**Tracked reconnaissance robot with flippers**

**Who needs it and why**
- Police, fire and site-security teams who must look into a building and speak to people inside before anyone enters.
- We build it as a specialist maker. Dealers sell it, train the users and repair it in small workshops with hand tools.

**What it does**
- Drives on two tracks, with flippers to help it over steps.
- Shows a day and a thermal picture from a head that turns and tilts, and has its own driving camera and lamp.
- Hails people through a horn and hears their answer.

**Targets**
- Climbs and descends stairs of 178 mm rise and 279 mm going.
- Survives falling off one such step.
- At least 0.8 m/s on the flat.
- Two hours of work, half driving and half watching.
- Day camera at least 340 mm above the floor when it looks level.
- Head turns all round without a stop, and tilts from 40° down to 80° up.
- Head takes a further sensor of 0.2 kg.

**Limits**
- At most 550 mm wide, 800 mm long with flippers folded, and 500 mm high with the antenna off.
- At most 30 kg ready to run. Two people lift it by proper holds, not by the tracks.

**Environment and safety**
- Indoors and out, in dust and rain: IP65.
- A stop button on the robot halts all track and flipper motion. The robot then stays where it is, even on a stair.

**Service**
- Charged without opening the robot.
- A dealer changes and tensions tracks without opening the sealed hull.

**Volume and cost**
- 100 a year.
- A premium product: reliability and repair come before price, but tooling must suit the small volume.

## Design

**What the stairs ask**

The stair settles the length. Its nosings are √(178² + 279²) = 331 mm apart, on a slope of 32.5°. To rest on two nosings at all times I need more than 662 mm of straight contact. A plain track that long, with 75 mm outside radius at each end, measures 812 mm and breaks the 800 mm limit. So the flippers must supply part of the contact. With a wheelbase of 550 mm and flippers 231 mm between axles, lowered 10° until the undersides line up, I get 550 + 227 = 777 mm. Folded back beside the tracks, the flippers add nothing to the length. A second pair at the tail would need another shaft, clutch and 1.3 kg motor, so I stay with one pair.

I budget 23 kg. The groups add up to more: hull with drives and tracks 16.0, wheels 3.7, flippers 3.2, turret 2.0, head 1.5, together 26.4 kg. I size the drives for that. Uphill, gravity takes 259 N × sin 32.5° = 139 N. The tracks also slide on plastic rails, at a friction of up to 0.25, which takes 259 × cos 32.5° × 0.25 = 55 N. Together that is 194 N.

**Two long motors in a narrow hull**

Each side has a 24 V gear motor of 3.7 N m at 267 rpm. A 25:50 spur pair makes this 7.2 N m after losses, at 133 rpm. At the track's pitch radius of 70 mm the two sides pull 206 N. The speed is 22 lugs × 20 mm × 133/60 = 0.98 m/s.

Each motor is 164 mm long, and only 216 mm lies between the side plates, so they can't stand end to end. I lay them across the tail, one 37.5 mm ahead of the axle line and one as far behind. Motors inside the wheels would free the hull, but would take the knocks and put their cables outside.

The side plates, of 6.35 mm 6061, carry every wheel, so their seats are machined and nothing welded has to hold a bearing. They lie metal to metal on faced flanges, with an O-ring between. The shell is one rolled 1.9 mm sheet without a hole in the belly. Each hub runs in two taper roller bearings with a static rating of 24 kN. I estimate 13 kN on the outer one when the robot drops 178 mm onto a flipper pulley, which is still to be tested.

The tracks are rubber on an endless aramid ply, with lugs inside that run in pockets of the wheels. A one-piece wheel would force these lugs over its rim at every change. I split the wheels, and both halves go on from outside. Eight equal halves a robot make 800 a year, enough to mould them in glass-filled nylon, with 3 mm main walls and 0.6° of draft. The tracks need moulds in any case. Horn frame, cowl and handles are sintered nylon, since 100 or 200 of each a year don't pay for tools. Nearly everything else is laser-cut, milled or turned.

To tension a track, the rear axle slides 5 mm with its motor, so the gears keep their mesh. A cam pushes it and four screws clamp it, all reached from outside.

**Flippers that get fallen on**

Raising the nose on the flipper tips takes 259 N × 353/781 = 117 N there, or 27 N m at the shaft. One motor of 27 N m through 24:48 gears gives 52 N m rated and 80 peak. Two motors would let the flippers move separately, which nobody asks for. Instead a single 15 mm shaft of 42CrMo4 runs through both hollow front hubs and ends in a 12 mm hexagon at each arm.

A fall would drive the gears backwards, so a slip clutch sits in the gear wheel. To spare the gearhead it must slip at 27 × 2 = 54 N m at most. Springs of 6900 N would hold until 91 to 121 N m and put 45 to 60 on the gearhead. So five pairs of thinner disc springs press with 2920 N: 2 faces × 2920 N × 0.4 × 21.9 mm = 51 N m at the linings' highest friction, and 38 N m at the lowest, 0.3. With 5% lost as the linings wear by 0.3 mm each, 36 N m are left, still above the 27 × 30/26.4 = 31 that raising the nose takes at the full 30 kg.

If one flipper takes all 51 N m, the hexagon sees 51 000/(0.188 × 11.95³) = 159 MPa in shear. The clutch's two keyways leave a 9 mm core, which alone would see 51 000 × 16/(π × 9³) = 356 MPa. The steel bears both when quenched and tempered to a yield strength of 900 MPa, as it then yields in shear at about 520. The encoder reads the shaft itself, so a slip doesn't lose the angle. The motor is strong enough to slip the clutch by itself, so the controller stops it when its own encoder runs ahead of the shaft's.

**A head that turns without end**

The day camera needs 340 mm of height, and the whole robot may have 500. A head at a fixed height fits between these, so I need no lifting mast. The turret turns round a hollow column, with power and Ethernet through a slip ring. A cable loop would be simpler, but would need a stop.

The head hangs between two pods, each with a servo. Even if its 1.5 kg and the extra 0.2 kg all lay at the upper lens, 146 mm from the axis, tilting would ask at most 1.7 × 9.81 × 0.146 = 2.4 N m. One servo is rated 1.4 N m and the pair 2.8, so both turn the one shaft. One holds position and the other follows its torque. For pan on the stair slope, the same mass 150 mm out from the column asks 1.7 × 9.81 × sin 32.5° × 0.15 = 1.3 N m, against 2.6 rated.

**Power, cables and closing up**

The battery holds 252 Wh. On the flat the rails take up to 65 N × 0.98 m/s = 64 W, perhaps 105 W at the motors. Brakes add 18 W while driving, and the electronics about 30 W throughout. Half driving, that averages about 92 W, or 2.7 hours.

The stop button opens a separate rail that feeds relay, gate drivers and the track and flipper brakes. The track brakes hold 0.4 N m × 26 × 2 = 21 N m a side, or about 590 N at the ground, against 139 N on the stair.

Motor and signal leads run along the hull walls to boards on an inner floor, 10 mm above the belly. Three thin loops outside the turret let the head tilt. The shell is welded first, then the side plates go on as finished groups with hubs, gears and motors. Tracks and flippers follow, then boards and battery, the wired deck lid, the turret, the head and, last, the antenna.

For a new track, the dealer takes off that side's flipper, the outer wheel halves and the track pod. The hull stays shut.

**Against the brief**

- Width: met, 483 mm over the flipper caps.
- Length: met, at most 711 mm, from the front bar's collars to the tracks with the rear axles fully back.
- Height: met, 453 mm over the capped thermal camera with the head level, and about 464 at most as it tilts.
- Mass: met by the sum of 26.4 kg, though over my own budget.
- Lifting: to be tested. Handles that swing up over the centre of mass would stand almost upright there, with only a 3 mm shoulder to keep a hand from slipping off. So each side has a fixed, level grip, its middle 197 mm behind the front axle, where I estimate the centre of mass. A gloved hand has 134 mm of length, 65 mm above the track, and at least 28 mm to the turret's corners as they turn. At the full 30 kg, doubled for a jerk, each handle takes 294 N. Half of that, 147 mm behind the last rail screw, bends the rail with 21.6 N m, or 75 MPa across its M5 hole, 27% of what the 6061 yields at. Before release, two people must try the handles at full weight.
- Speed: met by calculation, 0.98 m/s.
- Stairs: to be tested. The pull has only 6% in hand at rated torque, and at the full 30 kg the stair would ask 220 N, more than rated. A slower gearing must add pull: at 0.8 m/s it would give 206 × 0.98/0.8 = 252 N. The centre of mass, 116 mm up, falls 353 − 116 × tan 32.5° = 279 mm ahead of the rear axle. That is short of the 331 mm to the next nosing, so the tail may settle on each tread. The rear axle must go back, for which the length leaves 89 mm. Going down nose first, 777 − 353 − 74 = 350 mm remain to the flippers' far end, against the same 331: too close to call until the centre of mass is measured.
- Fall off a step: to be tested. When the clutch slips, the flipper gearhead sees at most 51/2 = 26 N m against 27 rated.
- Two hours: to be tested.
- Camera height: met, 382 mm.
- Head movement: met, endless pan and 45° down to 90° up. The head passes about 20 mm above the lifting handles.
- Further sensor: met, on a shelf with two M4 holes.
- Cameras, lamp, horn and microphone: all fitted. How far the voice carries is to be tested.
- IP65: to be tested.
- Stop and hold: met for the tracks by the brakes' rating, and for the flippers by the clutch, which holds at least 36 N m against 31. Pan has no brake, so the turret can swing on a slope without power, or once the stop button is struck. Its servo needs a brake like the tilt's.
- Charging: met, by a socket in the rear deck.
- Track service: met. Other repairs with hand tools aren't shown: the hubs' bearings are press fits, and a dealer must try a hand puller on them.
- Cost: not costed. The price at 100 a year, moulds included, must be worked out before release.

The other weak spots are mine too. The belly clears the floor by only 30 mm, the side plates' lower edges by 19, and their round noses under the front axle by 9. The noses must be cut back below to the other edges' 56 mm radius, which gives 19 there too. Tracks and pulleys have no guards, so the stop button must be struck before anyone lifts the robot. Guards below the grips are still to be designed. The head must be levelled before the button is struck: looking straight up, it passes only about 20 mm above the grips, too little for a gloved hand, and without power the tilt brakes hold it there. They need a release by hand, which isn't in the model yet. The thermal camera's cap comes off by hand before a mission.

design.py (build123d, millimetres) builds the pieces and their assembly, and ends with product, the parts list, where each made piece names the folder of its shop programs. Part 1 of 5:

FILE: design.py
"""Tracked reconnaissance robot: two main tracks, two flippers, a hailing horn and a pan-tilt observation head.

x runs across the robot, y rearward from the front axle, z up from the floor.
Names that end in _X are distances from the middle plane, the same on both sides.
"""

import math
from functools import cache

from build123d import *


# ---------------------------------------------------------------- pose
FLIPPER_ANGLE = 31
PAN_ANGLE = -7

# ---------------------------------------------------------------- common sizes
CLEAR = {3: 3.4, 4: 4.5, 5: 5.5, 6: 6.6, 8: 9}  # clearance holes by thread
SUNK_HEAD = 2.24  # ISO 10642 head, in diameters
LEAD = 0.5  # lead-in chamfer
PLAY = 0.04  # off the shaft of a locating fit
HEX_PLAY = 0.05  # across a hexagon's flats: off a made shaft, on the socket for a bought one
TIGHT, SEAT = 0.01, 0.02  # on a rotating journal, k6; off the bore for an outer ring, N7
GASKET_T, GASKET_GAP = 2, 1.6  # the deck's, free and squeezed; 40 Shore A
THIN_GASKET_T, THIN_GASKET_GAP, FOAM_T, FOAM_GAP = 1, 0.8, 1.5, 1  # the turret's and the head's; the foam has closed cells
HUB_BEARING, CUP_W, CUP_RACE = (30, 47, 12), 9, (39.8, 11)  # 32906, for the four hubs and the pan axis; race: least diameter and angle
SHIM_D, SHIM_T = 42, 0.5  # DIN 988, picked to leave a pair of them 0.02 to 0.05 of end float
SHAFT_BEARING = (15, 32, 9)  # 6002
TIP_BEARING = (8, 22, 7)  # 608
PINION_BEARING = (25, 37, 7)  # 6805
TILT_BEARING = (15, 28, 7)  # 6902; like the other ball bearings it has two rubber seals
HUB_SEAL, SHAFT_SEAL = (35, 47, 7), (15, 32, 7)  # DIN 3760
CIRCLIPS = {12: (1, 11.5, 3.3), 15: (1, 14.3, 3.6), 20: (1.2, 19, 4), 30: (1.5, 28.6, 5)}  # DIN 471: thickness, groove, lug
BORE_CIRCLIP = (1.2, 33.7, 5.4)  # DIN 472 for a bore of 32, likewise
KEYWAYS = {4: (2.5, 1.8), 5: (3, 2.3), 6: (3.5, 2.8)}  # DIN 6885: depth in shaft and hub
DOWEL, DOWEL_TIGHT, DOWEL_FREE, DOWEL_SUNK = (4, 10), 3.98, 4.02, 6  # ISO 8734, its two reamed holes, and its depth in a blind one
BONDED_SEALS, BONDED_T = {3: 6.4, 4: 7}, 1  # outside diameter by thread

# ---------------------------------------------------------------- tracks and wheels
WHEELBASE = 550  # long enough to lift the tail onto a stair of 178 x 279
WHEEL_R, BAND, RIB_H = 68.5, 3.5, 3
AXLE_Z = WHEEL_R + BAND + RIB_H
TRACK_W, TRACK_X = 75, 155.5
LUG_PITCH, RIB_PITCH, POCKETS = 20, 40, 22
CORD = POCKETS * LUG_PITCH / math.tau - WHEEL_R  # depth of the cords in the band
PLY_T, PLY_INSET = 0.8, 1.5  # the ply of cords, and the rubber beside it
FACING_T, FACING_INSET = 0.5, 1  # the fabric on a track's inside, and the rubber between it and the lugs
LUG_BASE, LUG_TOP, LUG_H, LUG_W, LUG_PLAY = 8, 5, 4, 24, 0.3  # play: on each side, in the grooves that steer a track
RIB_BASE, RIB_TOP, RIB_SLOPE = 7, 4, 4
TREAD_PITCH, TREAD_GROOVE, TREAD_DEPTH = 5, 1, 0.3  # the fine texture runs one way only
HALF_W, WHEEL_WALL, WHEEL_WEB_Z, WHEEL_DRAFT = 37, 3, 13, 0.6
TOOTH_W, TOOTH_T = 10, 4.5
WHEEL_RINGS, WHEEL_RIBS, RIB_T = ((43, 53), (55.5, 65.5)), 9, 2.5
SPIGOT_D, DISH_T, WHEEL_CLAMP_T = 52, 3.5, 2.28
WHEEL_BOLT_R, WHEEL_BOLT_ANGLES = 33, (24, 90, 156, 204, 270, 336)  # uneven, so a half fits only with its teeth in line
WHEEL_BOLTS = [(WHEEL_BOLT_R * math.cos(math.radians(a)), WHEEL_BOLT_R * math.sin(math.radians(a))) for a in WHEEL_BOLT_ANGLES]
HUB_FLANGE_D, HUB_FLANGE_T, HUB_BORE = 80, 6, 23

# ---------------------------------------------------------------- hull
HULL_R, SHELL_T, TAIL_Y, SHELL_RETURN = 45, 1.9, WHEELBASE + 19, 10
FLOOR_Z, DECK_Z = AXLE_Z - HULL_R, AXLE_Z + HULL_R
SIDE_X, SIDE_T, FLANGE_T = 114.5, 6.35, 5
SIDE_IN_X = SIDE_X - SIDE_T
HULL_X = SIDE_IN_X - FLANGE_T
FLANGE_R, FLANGE_BOLT_R, SIDE_NOSE_R = 56, 50.5, 66
NOSE_BOLTS = [(FLANGE_BOLT_R * math.cos(math.radians(a)), FLANGE_BOLT_R * math.sin(math.radians(a))) for a in range(105, 256, 30)]
FLANGE_HOLES = [
    *[(y, up * FLANGE_BOLT_R) for y in range(45, WHEELBASE, 68) for up in (1, -1)],
    *[(TAIL_Y + FLANGE_BOLT_R * math.cos(math.radians(a)), FLANGE_BOLT_R * math.sin(math.radians(a))) for a in range(-72, 73, 48)],
]
DOWEL_SLOT = 1  # the rear dowel is free by so much along the hull
FLANGE_DOWELS = [(-FLANGE_BOLT_R, 0), (TAIL_Y + FLANGE_BOLT_R + DOWEL_SLOT / 2, 0)]
SIDE_RING_R, SIDE_RING_D, SIDE_GROOVE = 45.6, 2, (2.7, 1.55)
SIDE_POCKETS, SIDE_POCKET_H, SIDE_POCKET_DEPTH = ((95, 132), (158, 272), (278, 392), (418, 462), (482, 506)), 85, 4.75
FRAME_T, LID_T, HATCH_T, LID_X, HATCH_X, DECK_PAD_D = 4.76, 3.04, 2.28, 95, 82, 7
FRAME_WEB = FRAME_T - GASKET_GAP
OPENINGS = ((82, 28, 228), (69, 258, 424))  # half width, front and rear
LID_Y, HATCH_Y = (13, 243), (245, 437)
LID_PLATE, LID_BOSS_D, LID_RIB_W, LID_RAIL = 9.53, 68, 16, (79, 4, 150)  # rail: place, width and length
LID_Z = DECK_Z + GASKET_GAP
LID_TOP, HATCH_TOP = LID_Z + LID_T, LID_Z + HATCH_T
DECK_BOLT_X, DECK_BOLT_Y, HATCH_BOLT_X, HATCH_BOLT_Y = 89, (60, 125, 190), 76, range(251, 432, 60)
NOSE_HOLES = [(x, 20) for x in (-56, 0, 56)]
COWL_HOLES = [*NOSE_HOLES, *[(s * DECK_BOLT_X, y) for s in (-1, 1) for y in DECK_BOLT_Y]]
LID_HOLES = [(x, 236) for x in (-DECK_BOLT_X, -30, 30, DECK_BOLT_X)]
HATCH_HOLES = [*[(s * HATCH_BOLT_X, y) for s in (-1, 1) for y in HATCH_BOLT_Y], *[(x, y) for x in (-25, 25) for y in (HATCH_BOLT_Y[0], HATCH_BOLT_Y[-1])]]
ANTENNA_AT, HORN_GLAND_AT = (-93, 337), (52, 62)  # the antenna stands outside the head's sweep
ANTENNA_RING, ANTENNA_GROOVE = (12, 1.5), 1.15
SWITCH_AT, STOP_AT, FUSE_AT, CHARGE_AT, VENT_AT = (50, 462), (14, 462), (-18, 462), (-46, 462), (0, WHEELBASE - 8)
PANEL_HOLES = [SWITCH_AT, FUSE_AT, CHARGE_AT, VENT_AT, ANTENNA_AT]

# ---------------------------------------------------------------- axle housings and hubs
HOUSING_PILOT_D, HOUSING_FLANGE_D, HOUSING_D, HOUSING_STEP_D = 54, 78, 55, 43
HOUSING_PILOT_L, HOUSING_FLANGE_T, HOUSING_L, HOUSING_BOLT_R = 6, 6, 30.5, 33
O_RING, O_RING_Z, O_RING_GROOVE = (51, 1.5), -3, (51.6, 2)
HUB_SHOULDER_Z, HUB_SEAL_Z = 23, 23.5  # from the housing's seating face
INNER_CUP_Z, OUTER_CUP_Z = HUB_BEARING[2] - HOUSING_PILOT_L, HUB_SHOULDER_Z - HUB_BEARING[2]
SHIM_CLIP_Z = -HOUSING_PILOT_L - SHIM_T
HUB_FACE_Z = TRACK_X - SIDE_X - DISH_T
HUB_FLANGE_Z, SPIGOT_END_Z = HUB_FACE_Z - HUB_FLANGE_T, HUB_FACE_Z + 10
HUB_END_Z, HUB_WAIST_D, HUB_COLLAR_L, SHAFT_BEARING_Z = -10, 38, 10, 69
GEAR_SEAT_D, GEAR_SEAT_L, GEAR_KEY = 20, 15.5, (6, 14)
SLOT_TRAVEL = 5  # of each rear axle and each flipper's tip, to tension the tracks
BRIM_D, BRIM_T, SKIRT_L, BRIM_RING, BRIM_GROOVE = 91, 3.2, 10, (81, 2), (2.7, 1.55)
CAM_D, CAM_THROW, CAM_T, CAM_KEY = 64, 3, 3.04, (-11, 6.2)  # its key hole: place and flats
CAM_Y = WHEELBASE - math.sqrt(((BRIM_D + CAM_D) / 2) ** 2 - CAM_THROW ** 2)

# ---------------------------------------------------------------- drives
DRIVE_MODULE, DRIVE_TEETH, DRIVE_FACE = 1, (25, 50), (12, 10)
DRIVE_OFFSET = DRIVE_MODULE * sum(DRIVE_TEETH) / 2
DRIVE_MOTOR_X, DRIVE_MOUNT_T, DRIVE_PINION_X = 79.5, 7, 88
AXLE_BOLT_R, ACCESS_D = 34.5, 8  # a driver reaches all four axle screws through holes in wheel and hub
DRIVE_LEGS = [(a * AXLE_BOLT_R / 2, b * AXLE_BOLT_R * math.sin(math.radians(60))) for a in (1, -1) for b in (1, -1)]
DRIVE_LEG_D, FORK_X, FORK_W = 16, -45, 48
DRIVE_MOTOR = dict(gear=(42, 56), can=(40, 71), tail=(36, 37), pilot=22, bolts=(35, 4), shaft=12, key=(4, 10))
LIFT_MODULE, LIFT_TEETH, LIFT_FACE = 1.5, (24, 48), (18, 12)
LIFT_OFFSET = LIFT_MODULE * sum(LIFT_TEETH) / 2
LIFT_MOTOR_X, LIFT_MOUNT_T, LIFT_PINION_X = 54.5, 9.5, 69.5
LIFT_SHOULDER, LIFT_SHAFT_L, LIFT_HUB_L, LIFT_COLLAR_D = 2.7, 35, 12, 28
BRIDGE_T, BRIDGE_D, BRIDGE_EYE_D, BRIDGE_RELIEF, LOCATING_Z = 18, 46, 42, 4.5, 3.3  # the shaft's bearing lies so deep in the eye
BRIDGE_X = SIDE_IN_X - BRIDGE_T
LIFT_LEGS, LIFT_FORK_W = [(40, 30), (40, -30), (86, 0)], 54
LIFT_MOTOR = dict(gear=(52, 78), can=(42, 54), tail=(40, 24), pilot=28, bolts=(42, 5), shaft=14, key=(5, 32))
LEG_D, LEG_PIN_D, LEG_SEAT, BACKLASH = 14, 10, 1, 0.12
LEG_END_GAP = 0.2  # under each leg's end in its seat, so that the legs' shoulders clamp the bridge
ENCODER_D, ENCODER_L, ENCODER_BOLT_R, ENCODER_RISE = 40, 13, 31.5, 20
CLUTCH_D, CLUTCH_BODY_D, CLUTCH_THREAD = 58, 25, (25, 1.5)
CLUTCH_NOSE, CLUTCH_FLANGE_T, CLUTCH_L, CLUTCH_FLATS, CLUTCH_KEY = 4.3, 4, 55.5, 20, (5, 36)
LINING_T, LINING_BORE, PRESSURE_T, NUT_T = 2.5, 25.3, 3.04, 10.5
DISC_SPRING, SPRING_DISH = (25.4, 50, 1.25), 0.6  # DIN 2093, dished 1.6 when free
SPRINGS_NESTED, SPRING_PACKS = 2, 5  # so many lie one in the other, and so many such packs in series
SPRING_PACK_H = SPRINGS_NESTED * DISC_SPRING[2] + SPRING_DISH
CLUTCH_X = BRIDGE_X + LOCATING_Z  # the clutch's z runs from here toward the middle
SHAFT_CLIPS = [(CLUTCH_X + SHAFT_BEARING[2], 1), (CLUTCH_X - CLUTCH_L, -1)]
LINING_Z = CLUTCH_NOSE + CLUTCH_FLANGE_T
LIFT_GEAR_Z = LINING_Z + LINING_T
PRESSURE_Z = LIFT_GEAR_Z + LIFT_FACE[1] + LINING_T
NUT_Z = PRESSURE_Z + PRESSURE_T + SPRING_PACKS * SPRING_PACK_H
CLUTCH_FLATS_Z, CLUTCH_THREAD_Z = PRESSURE_Z - LINING_T, NUT_Z - LINING_T  # plate and nut can follow until both linings are half worn

# ---------------------------------------------------------------- flippers
FLIPPER_L, TIP_R, FLIPPER_W, FLIPPER_X, FLIPPER_LUG_W = 231, 27.5, 40, 216, 16
TAPER = math.degrees(math.asin((WHEEL_R - TIP_R) / FLIPPER_L))
PULLEY_X, PULLEY_W, PULLEY_WEB, PULLEY_BORE, PULLEY_LIP, PULLEY_RECESS = 198, 29, 11, 33, 2, 122
PULLEY_RINGS, PULLEY_POCKETS, PULLEY_FLOOR = ((29.5, 44), (46.5, 60.5)), 9, 1
PULLEY_SEAT, PULLEY_BOLT_R = 2, 22
HUB_NOSE_Z = PULLEY_X + PULLEY_W - PULLEY_WEB + PULLEY_SEAT - SIDE_X
ARM_X, ARM_T, ARM_BOSS_D, ARM_BOSS_L, ARM_HUB_R, ARM_NECK = 229, 6, 30, 26, 25, 42
SHAFT_D, SHAFT_END_D, SHAFT_HEX, SHAFT_RAMP, SHAFT_TAP_L, CAP_D, CAP_T = 15, 14, 12, 2, 14, 30, 6.5
GUIDE_W, CHEEK_T, PLATE_INSET, PULLEY_GAP, HORN_START = 26, 3.04, 1.5, 2.5, 48
GUIDE_END, GUIDE_WINDOW, GROOVE_ROOM = 198, (98, 160), 1
LADDER, LADDER_SIZE, LADDER_INSET = range(68, 179, 22), (18, 10), 11
FLIPPER_BOLTS, GUIDE_POST_D, GUIDE_POST_TAP = [(86, 22), (86, -22), (174, 9), (174, -9)], 8, 10
JACK_LUG = (142, 10, 12)  # place, length, and width and height
TIP_WASHER = (5.3, 10, 1)  # ISO 7089 M5, between each tip bearing's inner ring and its plate
ROLLER_W = GUIDE_W - 2 * TIP_WASHER[2]
TIP_AXLE_L = ROLLER_W - 0.4

# ---------------------------------------------------------------- track pods
POD_T, POD_BEND_R, POD_L, POD_FLANGE, POD_POST_L = 2.28, 2.5, WHEELBASE - 124, 48, 70
POD_BOTTOM, POD_TOP = -56.5, 36  # from the axles' height
POD_POSTS, POD_WINDOWS = [(a * 130, b * 28) for a in (1, -1) for b in (1, -1)], [(x, -8) for x in (-76, 0, 76)]
POD_WINDOW, POD_POST_FOOT, POD_POST_TAPER, POD_POST_TAP, POD_POST_BAR = (62, 54, 14), (22, 3), (16, 11), 13, (3.2, 52)
SLIDE_L, SLIDE_W, SLIDE_T, SLIDE_RAMP, SLIDE_BOLT = WHEELBASE - 150, 40, 12, (16, 4), 100

# ---------------------------------------------------------------- rails, crossbar, handles; heights from the axles
BAR_AT, BAR_D, BAR_WALL, BAR_L, BAR_CAP, COLLAR_R = (-70, 58), 20, 1.5, 368, (21, 7), 13.5
BAR_DIMPLE = 2  # for the set screws' points
RAIL_T, RAIL_H, RAIL_EDGE, RAIL_KNEE, RAIL_CREST = 13, 12, 6.5, (-30, 80), (150, 109)
RAIL_SLOPE = (RAIL_CREST[1] - RAIL_KNEE[1]) / (RAIL_CREST[0] - RAIL_KNEE[0])
RAIL_BOLTS = [(y, RAIL_KNEE[1] + RAIL_SLOPE * (y - RAIL_KNEE[0])) for y in (10, 70, 130)]
HANDLE_AT, HANDLE_SPAN, HANDLE_RISE, GRIP_D = (197, 103), 160, 50, 26  # at: midway between its feet, under the grip and in line with the centre of mass
HANDLE_STANDOFF, HANDLE_FOOT_R, HANDLE_FOOT = 14, 12, 7  # the grip stands off the rail, to keep hands clear of the turret
HANDLE_SLEEVE = (8, 11, 1)  # diameter, and its flange's diameter and thickness

# ---------------------------------------------------------------- horn and cowl
HORN_Z, HORN_FRONT, HORN_BACK, BAFFLE_Y, HORN_WALL, HORN_PLATE = 154, -58, -3, -42, 3, 4
HORN_FLAT, HORN_CORNER, HORN_HALF_H, HORN_WING, WING_FRONT, WING_WALL = 47, 83, 60, (100, -20), -56, 1.8
SPEAKER_D, SPEAKER_BODY_D, SPEAKER_BOLT = 104, 64, 58
HORN_BOLTS = [(a * 39, z) for a in (1, -1) for z in (-16, 4)]
COWL_TOP, COWL_WALL, COWL_REAR, COWL_TOP_X, COWL_FOOT = 186, 2.5, 222, 80, 2.5
COWL_SLEEVE_D, COWL_SLEEVE_FLANGE = 7, (10, 1)  # steel sleeves take the screws' force through the feet

# ---------------------------------------------------------------- turret; its x and y are from the pan axis
PAN_Y, BOX_W, BOX_D, BOX_Z, POD_Z = 115, 172, 150, 192, 254
BOX_WALL, BOX_FLOOR, BOX_PAD, BOX_LID_T, BOX_BEVEL, BOX_BOSS_R, BOX_CORNER, LID_BEND_R = 2.5, 2.5, 6, 2.28, 11, 5, 7, 2.5
BOX_FRONT_WALL = 4  # its bevelled top is the land for the gasket under the lid's lip
RIM_DEPTH = BOX_LID_T + THIN_GASKET_GAP
BOX_H = POD_Z - RIM_DEPTH - BOX_Z
BEVEL_BOLTS, BOX_BOLTS = (-79.5, -26.5, 26.5, 79.5), [(-80, 69), (0, 69), (80, 69), (-80, 34), (80, 34)]
NAMEPLATE, NAMEPLATE_Z = (98, 26, 0.76), 222
COLUMN_FLANGE_D, COLUMN_FLANGE_T, COLUMN_BORE, COLUMN_BOLT_R, COLUMN_PILOT_D, COLUMN_TOP = 66, 7, 18, 26, 26, 202.5
PAN_MODULE, PAN_TEETH, PAN_GEAR_Z, PAN_GEAR_T, PAN_BOLT_R = 1, (30, 60), 200.5, 7, 12
PAN_OFFSET = PAN_MODULE * sum(PAN_TEETH) / 2
PAN_SERVO_Z, PAN_SERVO_TURN, PAN_PINION_L, PAN_SCREW_SINK = 216, -12, 14.5, 9
SERVO, SERVO_NOSE, SERVO_SHAFT = (46.5, 28.5, 34), 11.25, (6, 15, 0.5)  # shaft: diameter, length, depth of its flat
SERVO_HOLES = [(x, y) for x in (21, 31) for y in (10, -10)]
SERVO_DOWELS, SERVO_BRAKE, SERVO_TAIL = [(26, 5), (26, -5)], (24, 14, 5), 29  # brake: place, diameter, height
SLIP_BODY, SLIP_FLANGE, SLIP_STUB, SLIP_FLATS, SLIP_BOLT_R = (15.5, 34), (32, 2.4), (8, 11), 6, 12.5
COLUMN_PLUG, COLUMN_PLUG_Z, PLUG_SLEEVE = (12, 70), 98, (11, 18.5, 27, 52)  # plug and socket under the slip ring, and the foam that keeps them from rattling
STAY_AT, STAY_RISE, STAY_W, STAY_T = (0, -45), 15, 14, 3.04
INDEX_AT, INDEX_MAGNET, INDEX_SWITCH, INDEX_NUT, INDEX_GAP = (0, -22), (6, 3), (5, 20), (7, 2.5), 1.5
CODEC, CODEC_AT = (64, 38, 18), (-54, 8)
OPTIC_X, OPTIC_Y, OPTIC_H, OPTIC_COVER_T = (34.5, 83.5), (-61, 27), 43, 1.9
FACET, FACET_Z, FACET_TOP_X = ((55, -61), (34.5, -44)), 28.5, 66
WINDOW_AT, WINDOW_D = (70.5, 24), 20
TILT_Y, TILT_Z, OPTIC_ROOM_X, OPTIC_ROOM_Y, BAY_Y = -27, 277, 44, (-39.5, 18.5), 13  # the wires rise in a bay behind the servo
OPTIC_BOLTS, OPTIC_WIRES = [(40.5, -41), (58, -50), (39.5, 22), (70, 23)], [(70.5, -44), (61, BAY_Y)]
BUFFER, BUFFERS_AT = (16, 8), [(23, -54), (23, -2)]  # the head lands on them just past each end of its tilt
COVER_BOLTS = [(y, z) for y in (-44, 23) for z in (4.5, 38.5)]
TOP_FITTING_AT, TOP_GLAND_AT, LID_GLANDS = (75.5, BAY_Y), (52, BAY_Y), [(-28, 14), (12, 34)]

# ---------------------------------------------------------------- head; its sizes are from the tilt axis
NECK_X, NECK_Y, NECK_LOW, NECK_WAIST, NECK_TOP, NECK_TOP_X = 33, (-17, 14), -14.5, 17, 52, 17
TILT_SHAFT_D, TILT_FLAT, TILT_BOLT_X, TILT_SET_X = 20, 8, 23, 31
TILT_RECESS = (14, 19, 1.5)  # round each tilt screw: inner end, height and depth
TILT_MOUTH, CHIP_ROOM = (7.2, 4), 3  # before and behind each broached socket
MOUNT_BOLT, MOUNT_FRONT, BLOCK_FRONT, BLOCK_X, BLOCK_TOP, MOUNT_STEP = (19, 26.5), -38, -52, 17.5, 88, 38
DAY_AT, RING_R, BARREL_D, BARREL_BORE, BARREL_Y, BEZEL_D, GLASS = (-36, 105), 26, 42, 35, (-70, 10), 45, (35, 3)
BARREL_THREAD, BARREL_THREAD_L, BARREL_WIRE_Y = (38, 1), 9, -6
LEDGE_Z, LEDGE_Y, SIDE_BOLTS, BRACKET_FRONT = 33, 6, [(5, 40), (15.5, 40)], -12
THERMAL_AT, THERMAL_OVAL, THERMAL_Y, THERMAL_CAP_L, THERMAL_CAP_T = (67, 146.5), (47, 55), (-62, 10), 14, 2
KEEL_FRONT, KEEL_BOLTS, THERMAL_ROOM, THERMAL_BOLT = -34, [(48, 106), (86, 106)], (34, 38, 60), 23
THERMAL_COVER_T, CORE_BORE, GERMANIUM, GERMANIUM_SEAT = 2.28, 28, (32, 2), 2.2
DAY_CAMERA_L, DAY_CAMERA_TAIL, CAMERA_PAD = 65, (27, 20), (20, 2.5)
JUNCTION_AT, THERMAL_PLUG_AT = (67, 1, 77), (90.5, -4, 134)
SHELF_Z, SHELF_BOLTS = 124, [(12, 1), (36, 1)]  # the holes for an accessory
MOUNT_SEAM, RIB_SCREW_AT = (72, 1.3, 0.5), (0, 46)  # seam: height, width, depth
FOOT_SEAM = (36, 25)  # across the mount's foot: height and length
MICROPHONE, MEMBRANE = (9.7, 4.5), (13, 0.3)
MICROPHONE_BORE, MICROPHONE_LEAD, LEAD_SEAL, MICROPHONE_PLUG, MICROPHONE_PLUG_Y = 4, 2, (4.4, 7), (6.5, 28), -10
BARREL_PLUG = (14, 16)
BRACKET_INNER_X, BRACKET_PAD, BRACKET_SCREWS = 27, (15, 88, 118, 3), [(0, 88), (0, 102)]  # pad: width, foot, top, rise

# ---------------------------------------------------------------- electrics
BOARD_T, BOARD_RISE = 1.6, 8
DRIVER_BOARD, DRIVERS_AT = (52, 62), [(x, 127) for x in (-55, 0, 55)]
CONTROL_BOARD, CONTROL_AT, BOARD_INSET = (160, 68), (0, 193), 4
CONTROL_SUPPORTS = [(-22, -30), (-6, 17)]  # posts under the board's middle, which take the push on its sockets
DRIVER_SOCKETS = {"power": (-11, 25), "signal": (6, 25), "motor": (-2, -25), "brake": (13, -25)}
CONTROL_SOCKETS = {
    **{f"{name} {k}": (x + DRIVER_SOCKETS[name][0], -28) for k, (x, _) in enumerate(DRIVERS_AT, 1) for name in ("power", "signal")},
    "encoder 1": (-62, 28), "encoder 2": (-46, 28), "encoder 3": (-30, 28), "angle": (-13, 28), "computer": (2.5, 28), "turret": (19.5, 28), "stop": (34, 28), "battery": (58, 27),
}
TRAY_X, TRAY_Y, TRAY_T, TRAY_BEND_R, TRAY_GAP = 97, (92, 422), 1.52, 1.6, 10  # gap: the room for a dent in the belly
TRAY_Z = FLOOR_Z + SHELL_T + TRAY_GAP
STANDOFF_D, CLINCH_SHANK, CLINCH_NUT = 4.2, (5.4, 0.9), (7.9, 2)
COMPUTER, COMPUTER_AT, RADIO, RADIO_AT = (50, 76, 22), (42.5, 188), (50, 52, 16), (-42.5, 188)
BATTERY, BATTERY_AT, BATTERY_EAR, BATTERY_EAR_T = (108, 158, 72), (0, 341), 12, 4
BATTERY_Z = TRAY_Z + TRAY_T
BATTERY_WELL, BATTERY_PLUG, BATTERY_STRAP = (60, 40, 22), (24, 16, 10), (25, 100, 5)
EAR_T = 3
BUTTON_D, BUTTON_THREAD_L, BUTTON_COLLAR, BUTTON_HEAD, BUTTON_RISE, BUTTON_TRAVEL = 16, 9.5, (20, 5), (30, 14), 27, 4
BUTTON_PANEL, BUTTON_NUT, BUTTON_DEPTH, BUTTON_BLOCK, BUTTON_TAB = 2, (20, 4), 28, (8.8, 17.8), (2.8, 0.5, 6)
BUTTON_Z = DECK_Z + THIN_GASKET_GAP

SIDES = (-1, 1)
UP, DOWN = (Align.CENTER, Align.CENTER, Align.MIN), (Align.CENTER, Align.CENTER, Align.MAX)
FLIP = Rot(180, 0, 0)


# ================================================================ features that many pieces share
def ring_of(radius, count, first=0):
    """Evenly spaced points on a circle."""
    return [(radius * math.cos(math.radians(first + k * 360 / count)), radius * math.sin(math.radians(first + k * 360 / count))) for k in range(count)]


def swung(points, angle):
    """Points turned about the origin."""
    return [tuple(Vector(point).rotate(Axis.Z, angle))[:2] for point in points]


def corners_of(size, at=(0, 0), inset=BOARD_INSET):
    return [(at[0] + a * (size[0] / 2 - inset), at[1] + b * (size[1] / 2 - inset)) for a in (-1, 1) for b in (-1, 1)]


def ears_of(size, at=(0, 0)):
    """The two screw holes of a bought module, one at each end of its x."""
    return [(at[0] + a * (size[0] / 2 + 4), at[1]) for a in (-1, 1)]


def both_sides(points):
    return [(side * x, y) for side in SIDES for x, y in points]


def on(plane, points):
    return [plane.location * Pos(*point) for point in points]


def level(z):
    return Plane.XY.offset(z)


def under(z):
    """A face that looks down, its x and y those of the piece with y turned over."""
    return Plane((0, 0, z), (1, 0, 0), (0, 0, -1))


def front(y):
    """A face that looks toward -y; its own x and y are x and z."""
    return Plane.XZ.offset(-y)


def flank(x):
    """A face that looks toward +x; its own x and y are y and z."""
    return Plane.YZ.offset(x)


def turned_over(places):
    return [place * FLIP for place in places]


def drill(places, d, depth, lead=0):
    """Holes that enter at these places and run against their z, with a lead-in or countersink that deep."""
    with Locations(*places):
        Cylinder(d / 2, depth, align=DOWN, mode=Mode.SUBTRACT)
        if lead:
            Cone(d / 2, d / 2 + lead, lead, align=DOWN, mode=Mode.SUBTRACT)


def countersink(places, size, depth):
    drill(places, CLEAR[size], depth, (SUNK_HEAD * size - CLEAR[size]) / 2)


def half_section(*corners):
    """The section of a turned piece, from corners (diameter, z) or (diameter, z, chamfer)."""
    with BuildSketch(Plane.XZ) as section:
        Polygon(*[(d / 2, z) for d, z, *_ in corners], align=None)
        for d, z, *size in corners:
            if size:
                chamfer(section.vertices().sort_by_distance((d / 2, z, 0))[0], size[0])
    return section.sketch


def clip_groove(d, z, way):
    """Cuts the DIN 471 groove whose flank next to the held piece lies at z."""
    thick, root, _ = CIRCLIPS[d]
    far = z + way * (thick + 0.1)
    revolve(half_section((root, z), (d + 1, z), (d + 1, far), (root, far)), Axis.Z, mode=Mode.SUBTRACT)


def key_seat(d, key, z, side=1):
    """Cuts the DIN 6885 seat of a key about z, on the +x or the -x side of a shaft."""
    with BuildSketch(Plane((side * (d / 2 - KEYWAYS[key[0]][0]), 0, z), (0, 0, 1), (side, 0, 0))) as seat:
        SlotOverall(key[1], key[0])
    extrude(seat.sketch, key[0], mode=Mode.SUBTRACT)


def hexagon(flats, turn=0):
    """Unturned, it has a corner on +x."""
    with BuildSketch() as outline:
        RegularPolygon(flats / 2, 6, major_radius=False, rotation=turn)
    return outline.sketch


def keyway(d, width, z0, z1):
    """Cuts the DIN 6885 keyway on the +x side of a bore."""
    with Locations((0, 0, z0)):
        Box(d / 2 + KEYWAYS[width][1], width, z1 - z0, align=(Align.MIN, Align.CENTER, Align.MIN), mode=Mode.SUBTRACT)


def tapered(r0, r1, length):
    """Two circles, the second that far along x, and the tangents between them."""
    lean = math.asin((r0 - r1) / length)
    a, b = (r0 * math.sin(lean), r0 * math.cos(lean)), (length + r1 * math.sin(lean), r1 * math.cos(lean))
    with BuildSketch() as outline:
        with BuildLine():
            Line(a, b)
            ThreePointArc(b, (length + r1, 0), (b[0], -b[1]))
            Line((b[0], -b[1]), (a[0], -a[1]))
            ThreePointArc((a[0], -a[1]), (-r0, 0), a)
        make_face()
    return outline.sketch


def inside_corners(outline):
    """The vertices at which the outline of a sketch in work turns inward."""
    face = outline.face()
    return [v for v in face.outer_wire().vertices()
            if sum(face.is_inside(Vector(v) + Vector(*p, 0)) for p in ring_of(0.2, 24, 4)) > 13]


def ring_pockets(r0, r1, count, first, corner):
    """The pockets between two ring ribs and their radial ribs."""
    with BuildSketch() as pockets:
        Circle(r1)
        Circle(r0, mode=Mode.SUBTRACT)
        with PolarLocations((r0 + r1) / 2, count, first):
            Rectangle(r1 - r0 + 2, RIB_T, mode=Mode.SUBTRACT)
        fillet(pockets.vertices(), corner)
    return pockets.sketch


def gear_outline(module, teeth):
    """Involute teeth of 20 degrees, one of them on +x."""
    pitch = module * teeth / 2
    base, root, tip = pitch * math.cos(math.radians(20)), pitch - 1.25 * module, pitch + module

    def involute(r):
        return math.tan(math.acos(base / r)) - math.acos(base / r)

    def flank(r, k, side):
        turn = k * math.tau / teeth + side * ((math.pi * module - BACKLASH) / 4 / pitch + involute(pitch) - involute(max(r, base)))
        return r * math.cos(turn), r * math.sin(turn)

    start = max(base, root)
    with BuildSketch() as outline:
        with BuildLine():
            for k in range(teeth):
                for side in SIDES:
                    ThreePointArc(*[flank(r, k, side) for r in (start, (start + tip) / 2, tip)])
                    if start > root:
                        Line(flank(root, k, side), flank(start, k, side))
                RadiusArc(flank(tip, k, -1), flank(tip, k, 1), -tip)
                RadiusArc(flank(root, k, 1), flank(root, k + 1, -1), -root)
        make_face()
    return outline.sketch


# ================================================================ hull
def hull_outline(r):
    return tapered(r, r, TAIL_Y)


BOARD_POSTS = [point for at in DRIVERS_AT for point in corners_of(DRIVER_BOARD, at)]
CONTROL_POSTS = corners_of(CONTROL_BOARD, CONTROL_AT) + [(CONTROL_AT[0] + x, CONTROL_AT[1] + y) for x, y in CONTROL_SUPPORTS]
BATTERY_POSTS = [(BATTERY_AT[0] + a * (BATTERY[0] + BATTERY_EAR) / 2, BATTERY_AT[1] + b * 50) for a in SIDES for b in SIDES]


def make_hull_shell():
    """Nose, belly and tail in one rolled sheet without a hole; z = 0 is the belly's underside."""
    with BuildPart() as shell:
        with BuildSketch(Plane.YZ.shift_origin((0, 0, HULL_R))):
            add(hull_outline(HULL_R))
            add(hull_outline(HULL_R - SHELL_T), mode=Mode.SUBTRACT)
            with Locations((TAIL_Y / 2, HULL_R)):
                Rectangle(TAIL_Y - 2 * SHELL_RETURN, HULL_R, mode=Mode.SUBTRACT)
        extrude(amount=HULL_X, both=True)
    return shell.part


def make_hull_flange():
    """The side plate lies on it metal to metal, on two dowels."""
    with BuildPart() as flange:
        with BuildSketch():
            add(hull_outline(FLANGE_R))
            add(hull_outline(HULL_R - SHELL_T), mode=Mode.SUBTRACT)
        extrude(amount=FLANGE_T)
        drill(on(level(FLANGE_T), NOSE_BOLTS), CLEAR[4], FLANGE_T)
        drill(on(level(FLANGE_T), FLANGE_HOLES), 4, FLANGE_T)
        drill(on(level(FLANGE_T), FLANGE_DOWELS), DOWEL_TIGHT, FLANGE_T)
    return flange.part


DECK_HOLES = COWL_HOLES + LID_HOLES + HATCH_HOLES


def deck_outline(*fields):
    """Fields (half width, front, rear) with the deck's two openings."""
    with BuildSketch() as outline:
        for half_width, y0, y1 in fields:
            with Locations((0, (y0 + y1) / 2)):
                Rectangle(2 * half_width, y1 - y0)
        for half_width, y0, y1 in OPENINGS:
            with Locations((0, (y0 + y1) / 2)):
                RectangleRounded(2 * half_width, y1 - y0, 6, mode=Mode.SUBTRACT)
    return outline.sketch


def make_deck_frame():
    """Lid and hatch are screwed down on its pads, which set the gasket's squeeze; the switches stand in its rear"""
    with BuildPart() as frame:
        extrude(deck_outline((HULL_X, SHELL_RETURN, TAIL_Y - SHELL_RETURN)), FRAME_WEB)
        with Locations(*DECK_HOLES):
            Cylinder(DECK_PAD_D / 2, FRAME_T, align=UP)
        drill(on(level(FRAME_T), DECK_HOLES), 4, FRAME_T)
        drill(on(level(FRAME_WEB), PANEL_HOLES), 12.2, FRAME_WEB)
        drill(on(level(FRAME_WEB), [STOP_AT]), BUTTON_D + 0.2, FRAME_WEB)
    return frame.part


def make_deck_gasket():
    with BuildPart() as gasket:
        extrude(deck_outline((LID_X, *LID_Y), (HATCH_X, LID_Y[1], HATCH_Y[1])), GASKET_T)
        drill(on(level(GASKET_T), DECK_HOLES), DECK_PAD_D + 0.4, GASKET_T)
    return gasket.part


def make_deck_lid():
    """z = 0 is the underside of its skin. Four ribs lead the column's moment, up to 270 N m, from the boss to the screws, and two rails spread it along the sides

    Computer and radio lie against it on thermal paste; their heat goes into the hull through the frame's bare pads.
    """
    (_, y0, y1), (rail_x, rail_w, rail_l), boss_z = OPENINGS[0], LID_RAIL, LID_T - LID_PLATE
    with BuildPart() as lid:
        with BuildSketch(), Locations((0, sum(LID_Y) / 2)):
            RectangleRounded(2 * LID_X, LID_Y[1] - LID_Y[0], 4)
        extrude(amount=LID_T)
        with BuildSketch() as ribs:
            with Locations((0, PAN_Y)):
                Circle(LID_BOSS_D / 2)
                Rectangle(2 * rail_x, LID_RIB_W)
            with Locations((0, (y0 + y1) / 2)):
                RectangleRounded(LID_RIB_W, y1 - y0 - 3, 2)
            with Locations(*both_sides([(rail_x, DECK_BOLT_Y[1])])):
                SlotOverall(rail_l, rail_w, rotation=90)
            fillet(inside_corners(ribs), 7)
        extrude(amount=boss_z)
        drill(on(level(LID_T), COWL_HOLES + LID_HOLES), CLEAR[4], LID_T)
        drill(on(level(LID_T), [HORN_GLAND_AT]), 8.2, LID_T)
        drill(on(level(LID_T), ears_of(COMPUTER, COMPUTER_AT) + ears_of(RADIO, RADIO_AT)), 3, LID_T)
        drill(on(level(LID_T), [(0, PAN_Y)]), COLUMN_PILOT_D, LID_PLATE)
        drill(on(level(LID_T), [(x, PAN_Y + y) for x, y in ring_of(COLUMN_BOLT_R, 4, 45)]), CLEAR[5], LID_PLATE)
    return lid.part


def make_battery_hatch():
    with BuildPart() as hatch:
        with BuildSketch(), Locations((0, sum(HATCH_Y) / 2)):
            RectangleRounded(2 * HATCH_X, HATCH_Y[1] - HATCH_Y[0], 4)
        extrude(amount=HATCH_T)
        drill(on(level(HATCH_T), HATCH_HOLES), CLEAR[4], HATCH_T)
    return hatch.part


def side_plate(legs):
    """The right-hand plate, with seats for these mount legs and slots for the rear axle; z = 0 is its outer face."""
    (y0, z0), _, (y1, z1) = RAIL_BOLTS
    with BuildPart() as plate:
        with BuildSketch() as outline:
            add(hull_outline(FLANGE_R))
            Circle(SIDE_NOSE_R)
            Polygon((y0 - 30, 50), (y1 + 60, 50), (y1 + 12, z1 + RAIL_EDGE + 12 * RAIL_SLOPE), (y0 - 12, z0 + RAIL_EDGE - 12 * RAIL_SLOPE), align=None)
            fillet(outline.vertices().filter_by(lambda v: v.Y > z0 - 5), 8)
            fillet(inside_corners(outline), 12)
        extrude(amount=-SIDE_T)
        with BuildSketch(level(-SIDE_T)):
            for a, b in SIDE_POCKETS:
                with Locations(((a + b) / 2, 0)):
                    RectangleRounded(b - a, SIDE_POCKET_H, 8)
        extrude(amount=SIDE_POCKET_DEPTH, mode=Mode.SUBTRACT)
        with BuildSketch(level(-SIDE_T)):
            add(hull_outline(SIDE_RING_R + SIDE_GROOVE[0] / 2))
            add(hull_outline(SIDE_RING_R - SIDE_GROOVE[0] / 2), mode=Mode.SUBTRACT)
        extrude(amount=SIDE_GROOVE[1], mode=Mode.SUBTRACT)
        drill([Pos()], HOUSING_PILOT_D, SIDE_T, 2 * LEAD)
        with BuildSketch(), Locations((WHEELBASE, 0)):
            SlotCenterToCenter(SLOT_TRAVEL, HOUSING_PILOT_D + 0.4)
            with Locations(*DRIVE_LEGS):
                SlotCenterToCenter(SLOT_TRAVEL, CLEAR[4])
        extrude(amount=-SIDE_T, mode=Mode.SUBTRACT)
        drill(on(level(0), NOSE_BOLTS + FLANGE_HOLES), CLEAR[4], SIDE_T)
        drill(turned_over(on(level(-SIDE_T), FLANGE_DOWELS[:1])), DOWEL_FREE, SIDE_T, LEAD)
        with BuildSketch(), Locations(FLANGE_DOWELS[1]):
            SlotCenterToCenter(DOWEL_SLOT, DOWEL[0] + 2 * PLAY)
        extrude(amount=-SIDE_T, mode=Mode.SUBTRACT)
        drill(on(level(0), ring_of(HOUSING_BOLT_R, 4, 45)), 4, SIDE_T)
        drill(on(level(0), [*legs, (CAM_Y, 0)]), 5, SIDE_T)
        drill(on(level(0), [(WHEELBASE / 2 + a, b) for a, b in POD_POSTS]), 6, SIDE_T)
        if legs:
            drill(turned_over(on(level(-SIDE_T), legs)), LEG_PIN_D, LEG_SEAT + LEG_END_GAP)
        drill(on(level(0), RAIL_BOLTS), CLEAR[5], SIDE_T)
    return plate.part


def mirrored(part, about):
    with BuildPart() as other:
        mirror(part, about)
    return other.part


def make_right_side_plate():
    return side_plate([])


def make_left_side_plate():
    return mirrored(side_plate(LIFT_LEGS), Plane.XZ)


# ================================================================ axles and wheels
def housing_section(pilot_l, *foot):
    """Two bearings, one against each end of the step, and a lip seal; z = 0 is the face that it is screwed down on, and foot the corners from there to the flange."""
    seat = HUB_BEARING[1] - SEAT
    return half_section(
        (seat, -pilot_l, LEAD), (HOUSING_PILOT_D - PLAY, -pilot_l, LEAD), (HOUSING_PILOT_D - PLAY, 0), *foot,
        (HOUSING_FLANGE_D, HOUSING_FLANGE_T, LEAD), (HOUSING_D, HOUSING_FLANGE_T), (HOUSING_D, HOUSING_L, LEAD), (seat, HOUSING_L, LEAD),
        (seat, OUTER_CUP_Z), (HOUSING_STEP_D, OUTER_CUP_Z), (HOUSING_STEP_D, INNER_CUP_Z), (seat, INNER_CUP_Z))


@cache
def make_axle_housing():
    """For the front axles and the pan axis: taper roller bearings back to back, of 24 kN each; a drop of 178 onto a flipper pulley puts 13 kN on the outer one."""
    root, width = O_RING_GROOVE
    with BuildPart() as housing:
        revolve(housing_section(HOUSING_PILOT_L, (HOUSING_FLANGE_D, 0, LEAD)), Axis.Z)
        revolve(half_section(*[(d, O_RING_Z + way * width / 2) for d, way in ((root, -1), (HOUSING_D, -1), (HOUSING_D, 1), (root, 1))]), Axis.Z, mode=Mode.SUBTRACT)
        drill(on(level(HOUSING_FLANGE_T), ring_of(HOUSING_BOLT_R, 4, 45)), CLEAR[4], HOUSING_FLANGE_T)
    return housing.part


@cache
def make_rear_housing(cut=True):
    """Slides on the side plate, sealed under its brim; its skirt centres the drive mount, so the gears keep their mesh."""
    (bore, _), (width, depth) = BRIM_RING, BRIM_GROOVE
    with BuildPart() as housing:
        revolve(housing_section(SKIRT_L, (BRIM_D, 0, 0.3), (BRIM_D, BRIM_T, 0.3), (HOUSING_FLANGE_D, BRIM_T)), Axis.Z)
        if not cut:
            return housing.part
        revolve(half_section((bore, 0), (bore + 2 * width, 0), (bore + 2 * width, depth), (bore, depth)), Axis.Z, mode=Mode.SUBTRACT)
        drill(on(level(HOUSING_FLANGE_T), DRIVE_LEGS), CLEAR[4], HOUSING_FLANGE_T)
    return housing.part


@cache
def make_tension_cam():
    """Turned by a 6 mm key, it pushes the rear housing's brim back; its ramp of at most 5.4 degrees locks itself. The origin is its pivot."""
    x, flats = CAM_KEY
    with BuildPart() as cam:
        with BuildSketch():
            with Locations((0, CAM_THROW)):
                Circle(CAM_D / 2)
                with PolarLocations(19, 3, -90, 270):
                    Circle(8, mode=Mode.SUBTRACT)
            with Locations((x, 0)):
                RegularPolygon(flats / 2, 6, major_radius=False, mode=Mode.SUBTRACT)
        extrude(amount=CAM_T)
        drill([Pos(0, 0, CAM_T)], 5.2, CAM_T)
    return cam.part


def hub_outside():
    """Journal, seal land, wheel flange and spigot, the same on all four hubs."""
    journal, land, flange, spigot = HUB_BEARING[0] + TIGHT, HUB_SEAL[0], HUB_FLANGE_D - 0.5, SPIGOT_D - PLAY
    return [(journal, HUB_END_Z, 0.8), (journal, HUB_SHOULDER_Z), (land, HUB_SHOULDER_Z, 0.8), (land, HUB_FLANGE_Z),
            (flange, HUB_FLANGE_Z, LEAD), (flange, HUB_FACE_Z, LEAD), (spigot, HUB_FACE_Z)]


PULLEY_BOLTS = ring_of(PULLEY_BOLT_R, 6)
SHAFT_SEAL_Z = SHAFT_BEARING_Z + SHAFT_BEARING[2] + 0.5


@cache
def make_front_hub():
    """Hollow, with a bearing and a seal for the flipper shaft; the collar on its nose centres and carries the flipper pulley."""
    seat, spigot, collar, mouth = SHAFT_BEARING[1] - SEAT, SPIGOT_D - PLAY, HUB_NOSE_Z - HUB_COLLAR_L, SHAFT_SEAL_Z + SHAFT_SEAL[2]
    with BuildPart() as hub:
        revolve(half_section(
            (HUB_BORE, HUB_END_Z, LEAD), *hub_outside(), (spigot, SPIGOT_END_Z), (HUB_WAIST_D, SPIGOT_END_Z), (HUB_WAIST_D, collar), (spigot, collar),
            (spigot, HUB_NOSE_Z, LEAD), (PULLEY_BORE, HUB_NOSE_Z, LEAD), (PULLEY_BORE, mouth + 2), (seat, mouth), (seat, SHAFT_BEARING_Z), (HUB_BORE, SHAFT_BEARING_Z)), Axis.Z)
        clip_groove(HUB_BEARING[0], SHIM_CLIP_Z, -1)
        drill(on(level(HUB_FACE_Z), WHEEL_BOLTS), 4, HUB_FLANGE_T)
        drill(on(level(HUB_NOSE_Z), PULLEY_BOLTS), 4, HUB_COLLAR_L)
    return hub.part


@cache
def make_rear_hub():
    """Closed at its inner end, where the drive gear sits."""
    end, cup = HUB_END_Z - GEAR_SEAT_L - 3.5, SPIGOT_D - 6
    with BuildPart() as hub:
        revolve(half_section(
            (0, end), (GEAR_SEAT_D - 0.02, end, LEAD), (GEAR_SEAT_D - 0.02, HUB_END_Z), *hub_outside(),
            (SPIGOT_D - PLAY, SPIGOT_END_Z, LEAD), (cup, SPIGOT_END_Z, LEAD), (cup, HUB_FACE_Z), (HUB_BORE, HUB_FACE_Z), (HUB_BORE, 0), (0, 0)), Axis.Z)
        clip_groove(HUB_BEARING[0], SHIM_CLIP_Z, -1)
        clip_groove(GEAR_SEAT_D, HUB_END_Z - GEAR_SEAT_L, -1)
        key_seat(GEAR_SEAT_D, GEAR_KEY, HUB_END_Z - GEAR_SEAT_L / 2)
        drill(on(level(HUB_FACE_Z), WHEEL_BOLTS), 4, HUB_FLANGE_T)
        drill(on(level(HUB_FACE_Z), DRIVE_LEGS), ACCESS_D, HUB_FLANGE_T)
    return hub.part

@cache
def make_wheel_half():
    """Two of them, tooth to tooth, make a wheel; both go on the hub from outside, the track between them. z = 0 is where they meet."""
    lean = 2 * math.tan(math.radians(WHEEL_DRAFT))  # in diameter, for each mm along the pull
    hole, rim, wall = SPIGOT_D + 0.2, 2 * WHEEL_R, HUB_FLANGE_D + 2 * WHEEL_WALL
    web_top = WHEEL_WEB_Z + WHEEL_WALL
    with BuildPart() as half:
        revolve(half_section(
            (hole, 0), (wall, 0), (wall + lean * WHEEL_WEB_Z, WHEEL_WEB_Z),
            (rim, WHEEL_WEB_Z), (rim - lean * (HALF_W - WHEEL_WEB_Z), HALF_W), (HUB_FLANGE_D + lean * (HALF_W - DISH_T), HALF_W),
            (HUB_FLANGE_D, DISH_T), (hole + lean * DISH_T, DISH_T)), Axis.Z)
        for k, (r0, r1) in enumerate(WHEEL_RINGS):
            pockets = level(HALF_W) * ring_pockets(r0, r1, WHEEL_RIBS, k * 180 / WHEEL_RIBS, 2)
            extrude(pockets, web_top - HALF_W, taper=WHEEL_DRAFT, mode=Mode.SUBTRACT)
        with BuildSketch(level(WHEEL_WEB_Z)):
            with PolarLocations(WHEEL_R - TOOTH_T, POCKETS):
                Rectangle(2 * TOOTH_T, TOOTH_W, align=(Align.MIN, Align.CENTER))
            Circle(WHEEL_R - 0.05, mode=Mode.INTERSECT)
        extrude(amount=-WHEEL_WEB_Z, taper=WHEEL_DRAFT)
        drill(on(level(DISH_T), WHEEL_BOLTS), CLEAR[4], DISH_T)
        drill(on(level(DISH_T), DRIVE_LEGS), ACCESS_D, DISH_T)
    return half.part


@cache
def make_wheel_clamp():
    """Spreads the six screws' force over the nylon dish"""
    with BuildPart() as clamp:
        with BuildSketch():
            Circle(HUB_FLANGE_D / 2 - 0.5)
            Circle(SPIGOT_D / 2 + 0.3, mode=Mode.SUBTRACT)
            for x, y in DRIVE_LEGS:
                SlotCenterPoint((2 * x, 2 * y), (x, y), ACCESS_D + 1, mode=Mode.SUBTRACT)
        extrude(amount=WHEEL_CLAMP_T)
        drill(on(level(WHEEL_CLAMP_T), WHEEL_BOLTS), CLEAR[4], WHEEL_CLAMP_T)
    return clamp.part


@cache
def make_cord_ply(tip_r, centres, width):
    """An endless sleeve of aramid cords, which keeps a track's pitch; it stands on one edge in the mould"""
    with BuildPart() as ply:
        with BuildSketch(level(-width / 2)):
            add(tapered(WHEEL_R + CORD + PLY_T / 2, tip_r + CORD + PLY_T / 2, centres))
            add(tapered(WHEEL_R + CORD - PLY_T / 2, tip_r + CORD - PLY_T / 2, centres), mode=Mode.SUBTRACT)
        extrude(amount=width - PLY_INSET)
    return ply.part


@cache
def make_facing(tip_r, centres, width, lug_width):
    """An endless woven tape that lines a track beside its lugs, where it slides on rail or guide; z = 0 is the track's middle"""
    with BuildPart() as facing:
        with BuildSketch(level(lug_width / 2 + FACING_INSET)):
            add(tapered(WHEEL_R + FACING_T, tip_r + FACING_T, centres))
            add(tapered(WHEEL_R, tip_r, centres), mode=Mode.SUBTRACT)
        extrude(amount=(width - lug_width) / 2 - FACING_INSET)
    return facing.part


def track_inserts(tip_r, centres, width, lug_width):
    """What the rubber is moulded round."""
    facing = make_facing(tip_r, centres, width, lug_width)
    return [make_cord_ply(tip_r, centres, width), facing, FLIP * facing]


def track(tip_r, centres, width, lug_width, phase):
    """An endless rubber band round a wheel at the origin and one along x: lugs inside, twin-humped ribs and fine tread outside.

    phase: the angle from +x, on the first wheel, at which a lug lies.
    """
    lean = math.asin((WHEEL_R - tip_r) / centres)
    r0, r1, run = WHEEL_R + CORD, tip_r + CORD, centres * math.cos(lean)
    wraps = r0 * (math.pi + 2 * lean), r1 * (math.pi - 2 * lean)
    length = sum(wraps) + 2 * run

    def spot(s):
        """The place that lies s along the cords, anticlockwise from where the band meets the first wheel; its z points outward."""
        s %= length
        if s < wraps[0] + run:
            centre, r, turn, on_run = 0, WHEEL_R, math.pi / 2 - lean + min(s, wraps[0]) / r0, max(s - wraps[0], 0)
        else:
            s -= wraps[0] + run
            centre, r, turn, on_run = centres, tip_r, lean - math.pi / 2 + min(s, wraps[1]) / r1, max(s - wraps[1], 0)
        out, ahead = Vector(math.cos(turn), math.sin(turn)), Vector(-math.sin(turn), math.cos(turn))
        return Plane(Vector(centre, 0) + out * r + ahead * on_run, ahead, out).location

    first = r0 * (math.radians(phase) - math.pi / 2 + lean)
    lugs, ribs, strips = round(length / LUG_PITCH), math.ceil(round(length / RIB_PITCH, 1)), round(width / TREAD_PITCH)
    with BuildPart() as lug:
        with BuildSketch(Plane.XZ):
            Polygon((-LUG_BASE / 2, 1), (-LUG_BASE / 2, 0), (-LUG_TOP / 2, -LUG_H), (LUG_TOP / 2, -LUG_H), (LUG_BASE / 2, 0), (LUG_BASE / 2, 1), align=None)
        extrude(amount=lug_width / 2, both=True)
    with BuildPart() as hump:
        with BuildSketch(level(BAND - 1)):
            Rectangle(RIB_BASE, width / 2 - 1.4)
        with BuildSketch(level(BAND + RIB_H)):
            Rectangle(RIB_TOP, width / 2 - 1.4 - 2 * RIB_SLOPE)
        loft(ruled=True)
    with BuildPart() as band:
        extrude(tapered(WHEEL_R + BAND - TREAD_DEPTH, tip_r + BAND - TREAD_DEPTH, centres), width / 2, dir=(0, 0, 1), both=True)
        tread = tapered(WHEEL_R + BAND, tip_r + BAND, centres)
        extrude([face for k in range(strips) for face in (Pos(0, 0, (k - (strips - 1) / 2) * TREAD_PITCH) * tread).faces()], (TREAD_PITCH - TREAD_GROOVE) / 2, both=True)
        extrude(tapered(WHEEL_R, tip_r, centres), width, both=True, mode=Mode.SUBTRACT)
        with Locations(*[spot(first + k * length / lugs) for k in range(lugs)]):
            add(lug.part)
        with Locations(*[spot(first + k * length / ribs) * Pos(0, side * width / 4) for k in range(ribs) for side in SIDES]):
            add(hump.part)
        add(track_inserts(tip_r, centres, width, lug_width), mode=Mode.SUBTRACT)
    return band.part


@cache
def make_main_track():
    return track(WHEEL_R, WHEELBASE, TRACK_W, LUG_W, 180)


@cache
def make_flipper_track():
    return track(TIP_R, FLIPPER_L, FLIPPER_W, FLIPPER_LUG_W, 180 + FLIPPER_ANGLE)


SLIDE_BOLTS = [(a * SLIDE_BOLT, 0) for a in SIDES]
POD_WEB_X = SIDE_X + POD_POST_L


@cache
def make_pod_post():
    """Its wide foot is turned down on an M6 stud by a bar through its cross hole."""
    (foot, rim), (root, tip), (bar_d, bar_z) = POD_POST_FOOT, POD_POST_TAPER, POD_POST_BAR
    with BuildPart() as post:
        revolve(half_section((0, 0), (foot, 0), (foot, rim), (root, 2 * rim), (tip, bar_z - 5), (tip, POD_POST_L, LEAD), (0, POD_POST_L)), Axis.Z)
        drill([Location(under(0))], 6, POD_POST_TAP)
        drill([Pos(0, 0, POD_POST_L)], 5, POD_POST_TAP)
        drill(on(front(-tip / 2), [(0, bar_z)]), bar_d, tip)
    return post.part


@cache
def make_track_pod():
    """An angle inside the track's loop that carries the slide rail; z = 0 is the inner face of its web."""
    with BuildPart() as pod:
        with BuildSketch(Plane.YZ) as section:
            Polygon((POD_TOP, 0), (POD_TOP, POD_T), (POD_BOTTOM, POD_T), (POD_BOTTOM, -POD_FLANGE), (POD_BOTTOM + POD_T, -POD_FLANGE), (POD_BOTTOM + POD_T, 0), align=None)
            fillet(section.vertices().sort_by_distance((POD_BOTTOM, POD_T, 0))[0], POD_BEND_R + POD_T)
            fillet(section.vertices().sort_by_distance((POD_BOTTOM + POD_T, 0, 0))[0], POD_BEND_R)
        extrude(amount=POD_L / 2, both=True)
        drill(on(level(POD_T), [(a * WHEELBASE / 2, 0) for a in SIDES]), 2 * (WHEEL_R + PULLEY_GAP) + SLOT_TRAVEL, POD_T)
        drill(on(level(POD_T), [(a * (CAM_Y - WHEELBASE / 2), 0) for a in SIDES]), 40, POD_T)  # for the keys of the tension cam
        drill(on(level(POD_T), POD_POSTS), CLEAR[5], POD_T)
        with BuildSketch(), Locations(*POD_WINDOWS):
            RectangleRounded(*POD_WINDOW)
        extrude(amount=POD_T, mode=Mode.SUBTRACT)
        drill(on(front(POD_BOTTOM), [(x, TRACK_X - POD_WEB_X) for x, _ in SLIDE_BOLTS]), CLEAR[5], POD_T)
    return pod.part


@cache
def make_slide_rail():
    """The track's facing slides on z = SLIDE_T, its lugs in the groove."""
    floor = SLIDE_T - LUG_H - GROOVE_ROOM
    with BuildPart() as rail:
        with BuildSketch():
            RectangleRounded(SLIDE_L, SLIDE_W, 3)
        extrude(amount=SLIDE_T)
        with Locations((0, 0, floor)):
            Box(SLIDE_L, LUG_W + 2 * LUG_PLAY, SLIDE_T, align=UP, mode=Mode.SUBTRACT)
        with BuildSketch(Plane.XZ):
            for end in SIDES:
                Polygon((end * SLIDE_L / 2, SLIDE_T), (end * (SLIDE_L / 2 - SLIDE_RAMP[0]), SLIDE_T), (end * SLIDE_L / 2, SLIDE_T - SLIDE_RAMP[1]), align=None)
        extrude(amount=SLIDE_W, both=True, mode=Mode.SUBTRACT)
        countersink(on(level(floor), SLIDE_BOLTS), 5, floor)
    return rail.part


# ================================================================ drives
def motor_face(motor, x, thickness):
    """Cuts the pilot bore and the countersunk screw holes of a gearhead that lies against z = 0."""
    circle, size = motor["bolts"]
    drill(turned_over(on(level(0), [(x, 0)])), motor["pilot"], thickness, LEAD)
    countersink(on(level(thickness), [(x + a, b) for a, b in ring_of(circle / 2, 4, 45)]), size, thickness)
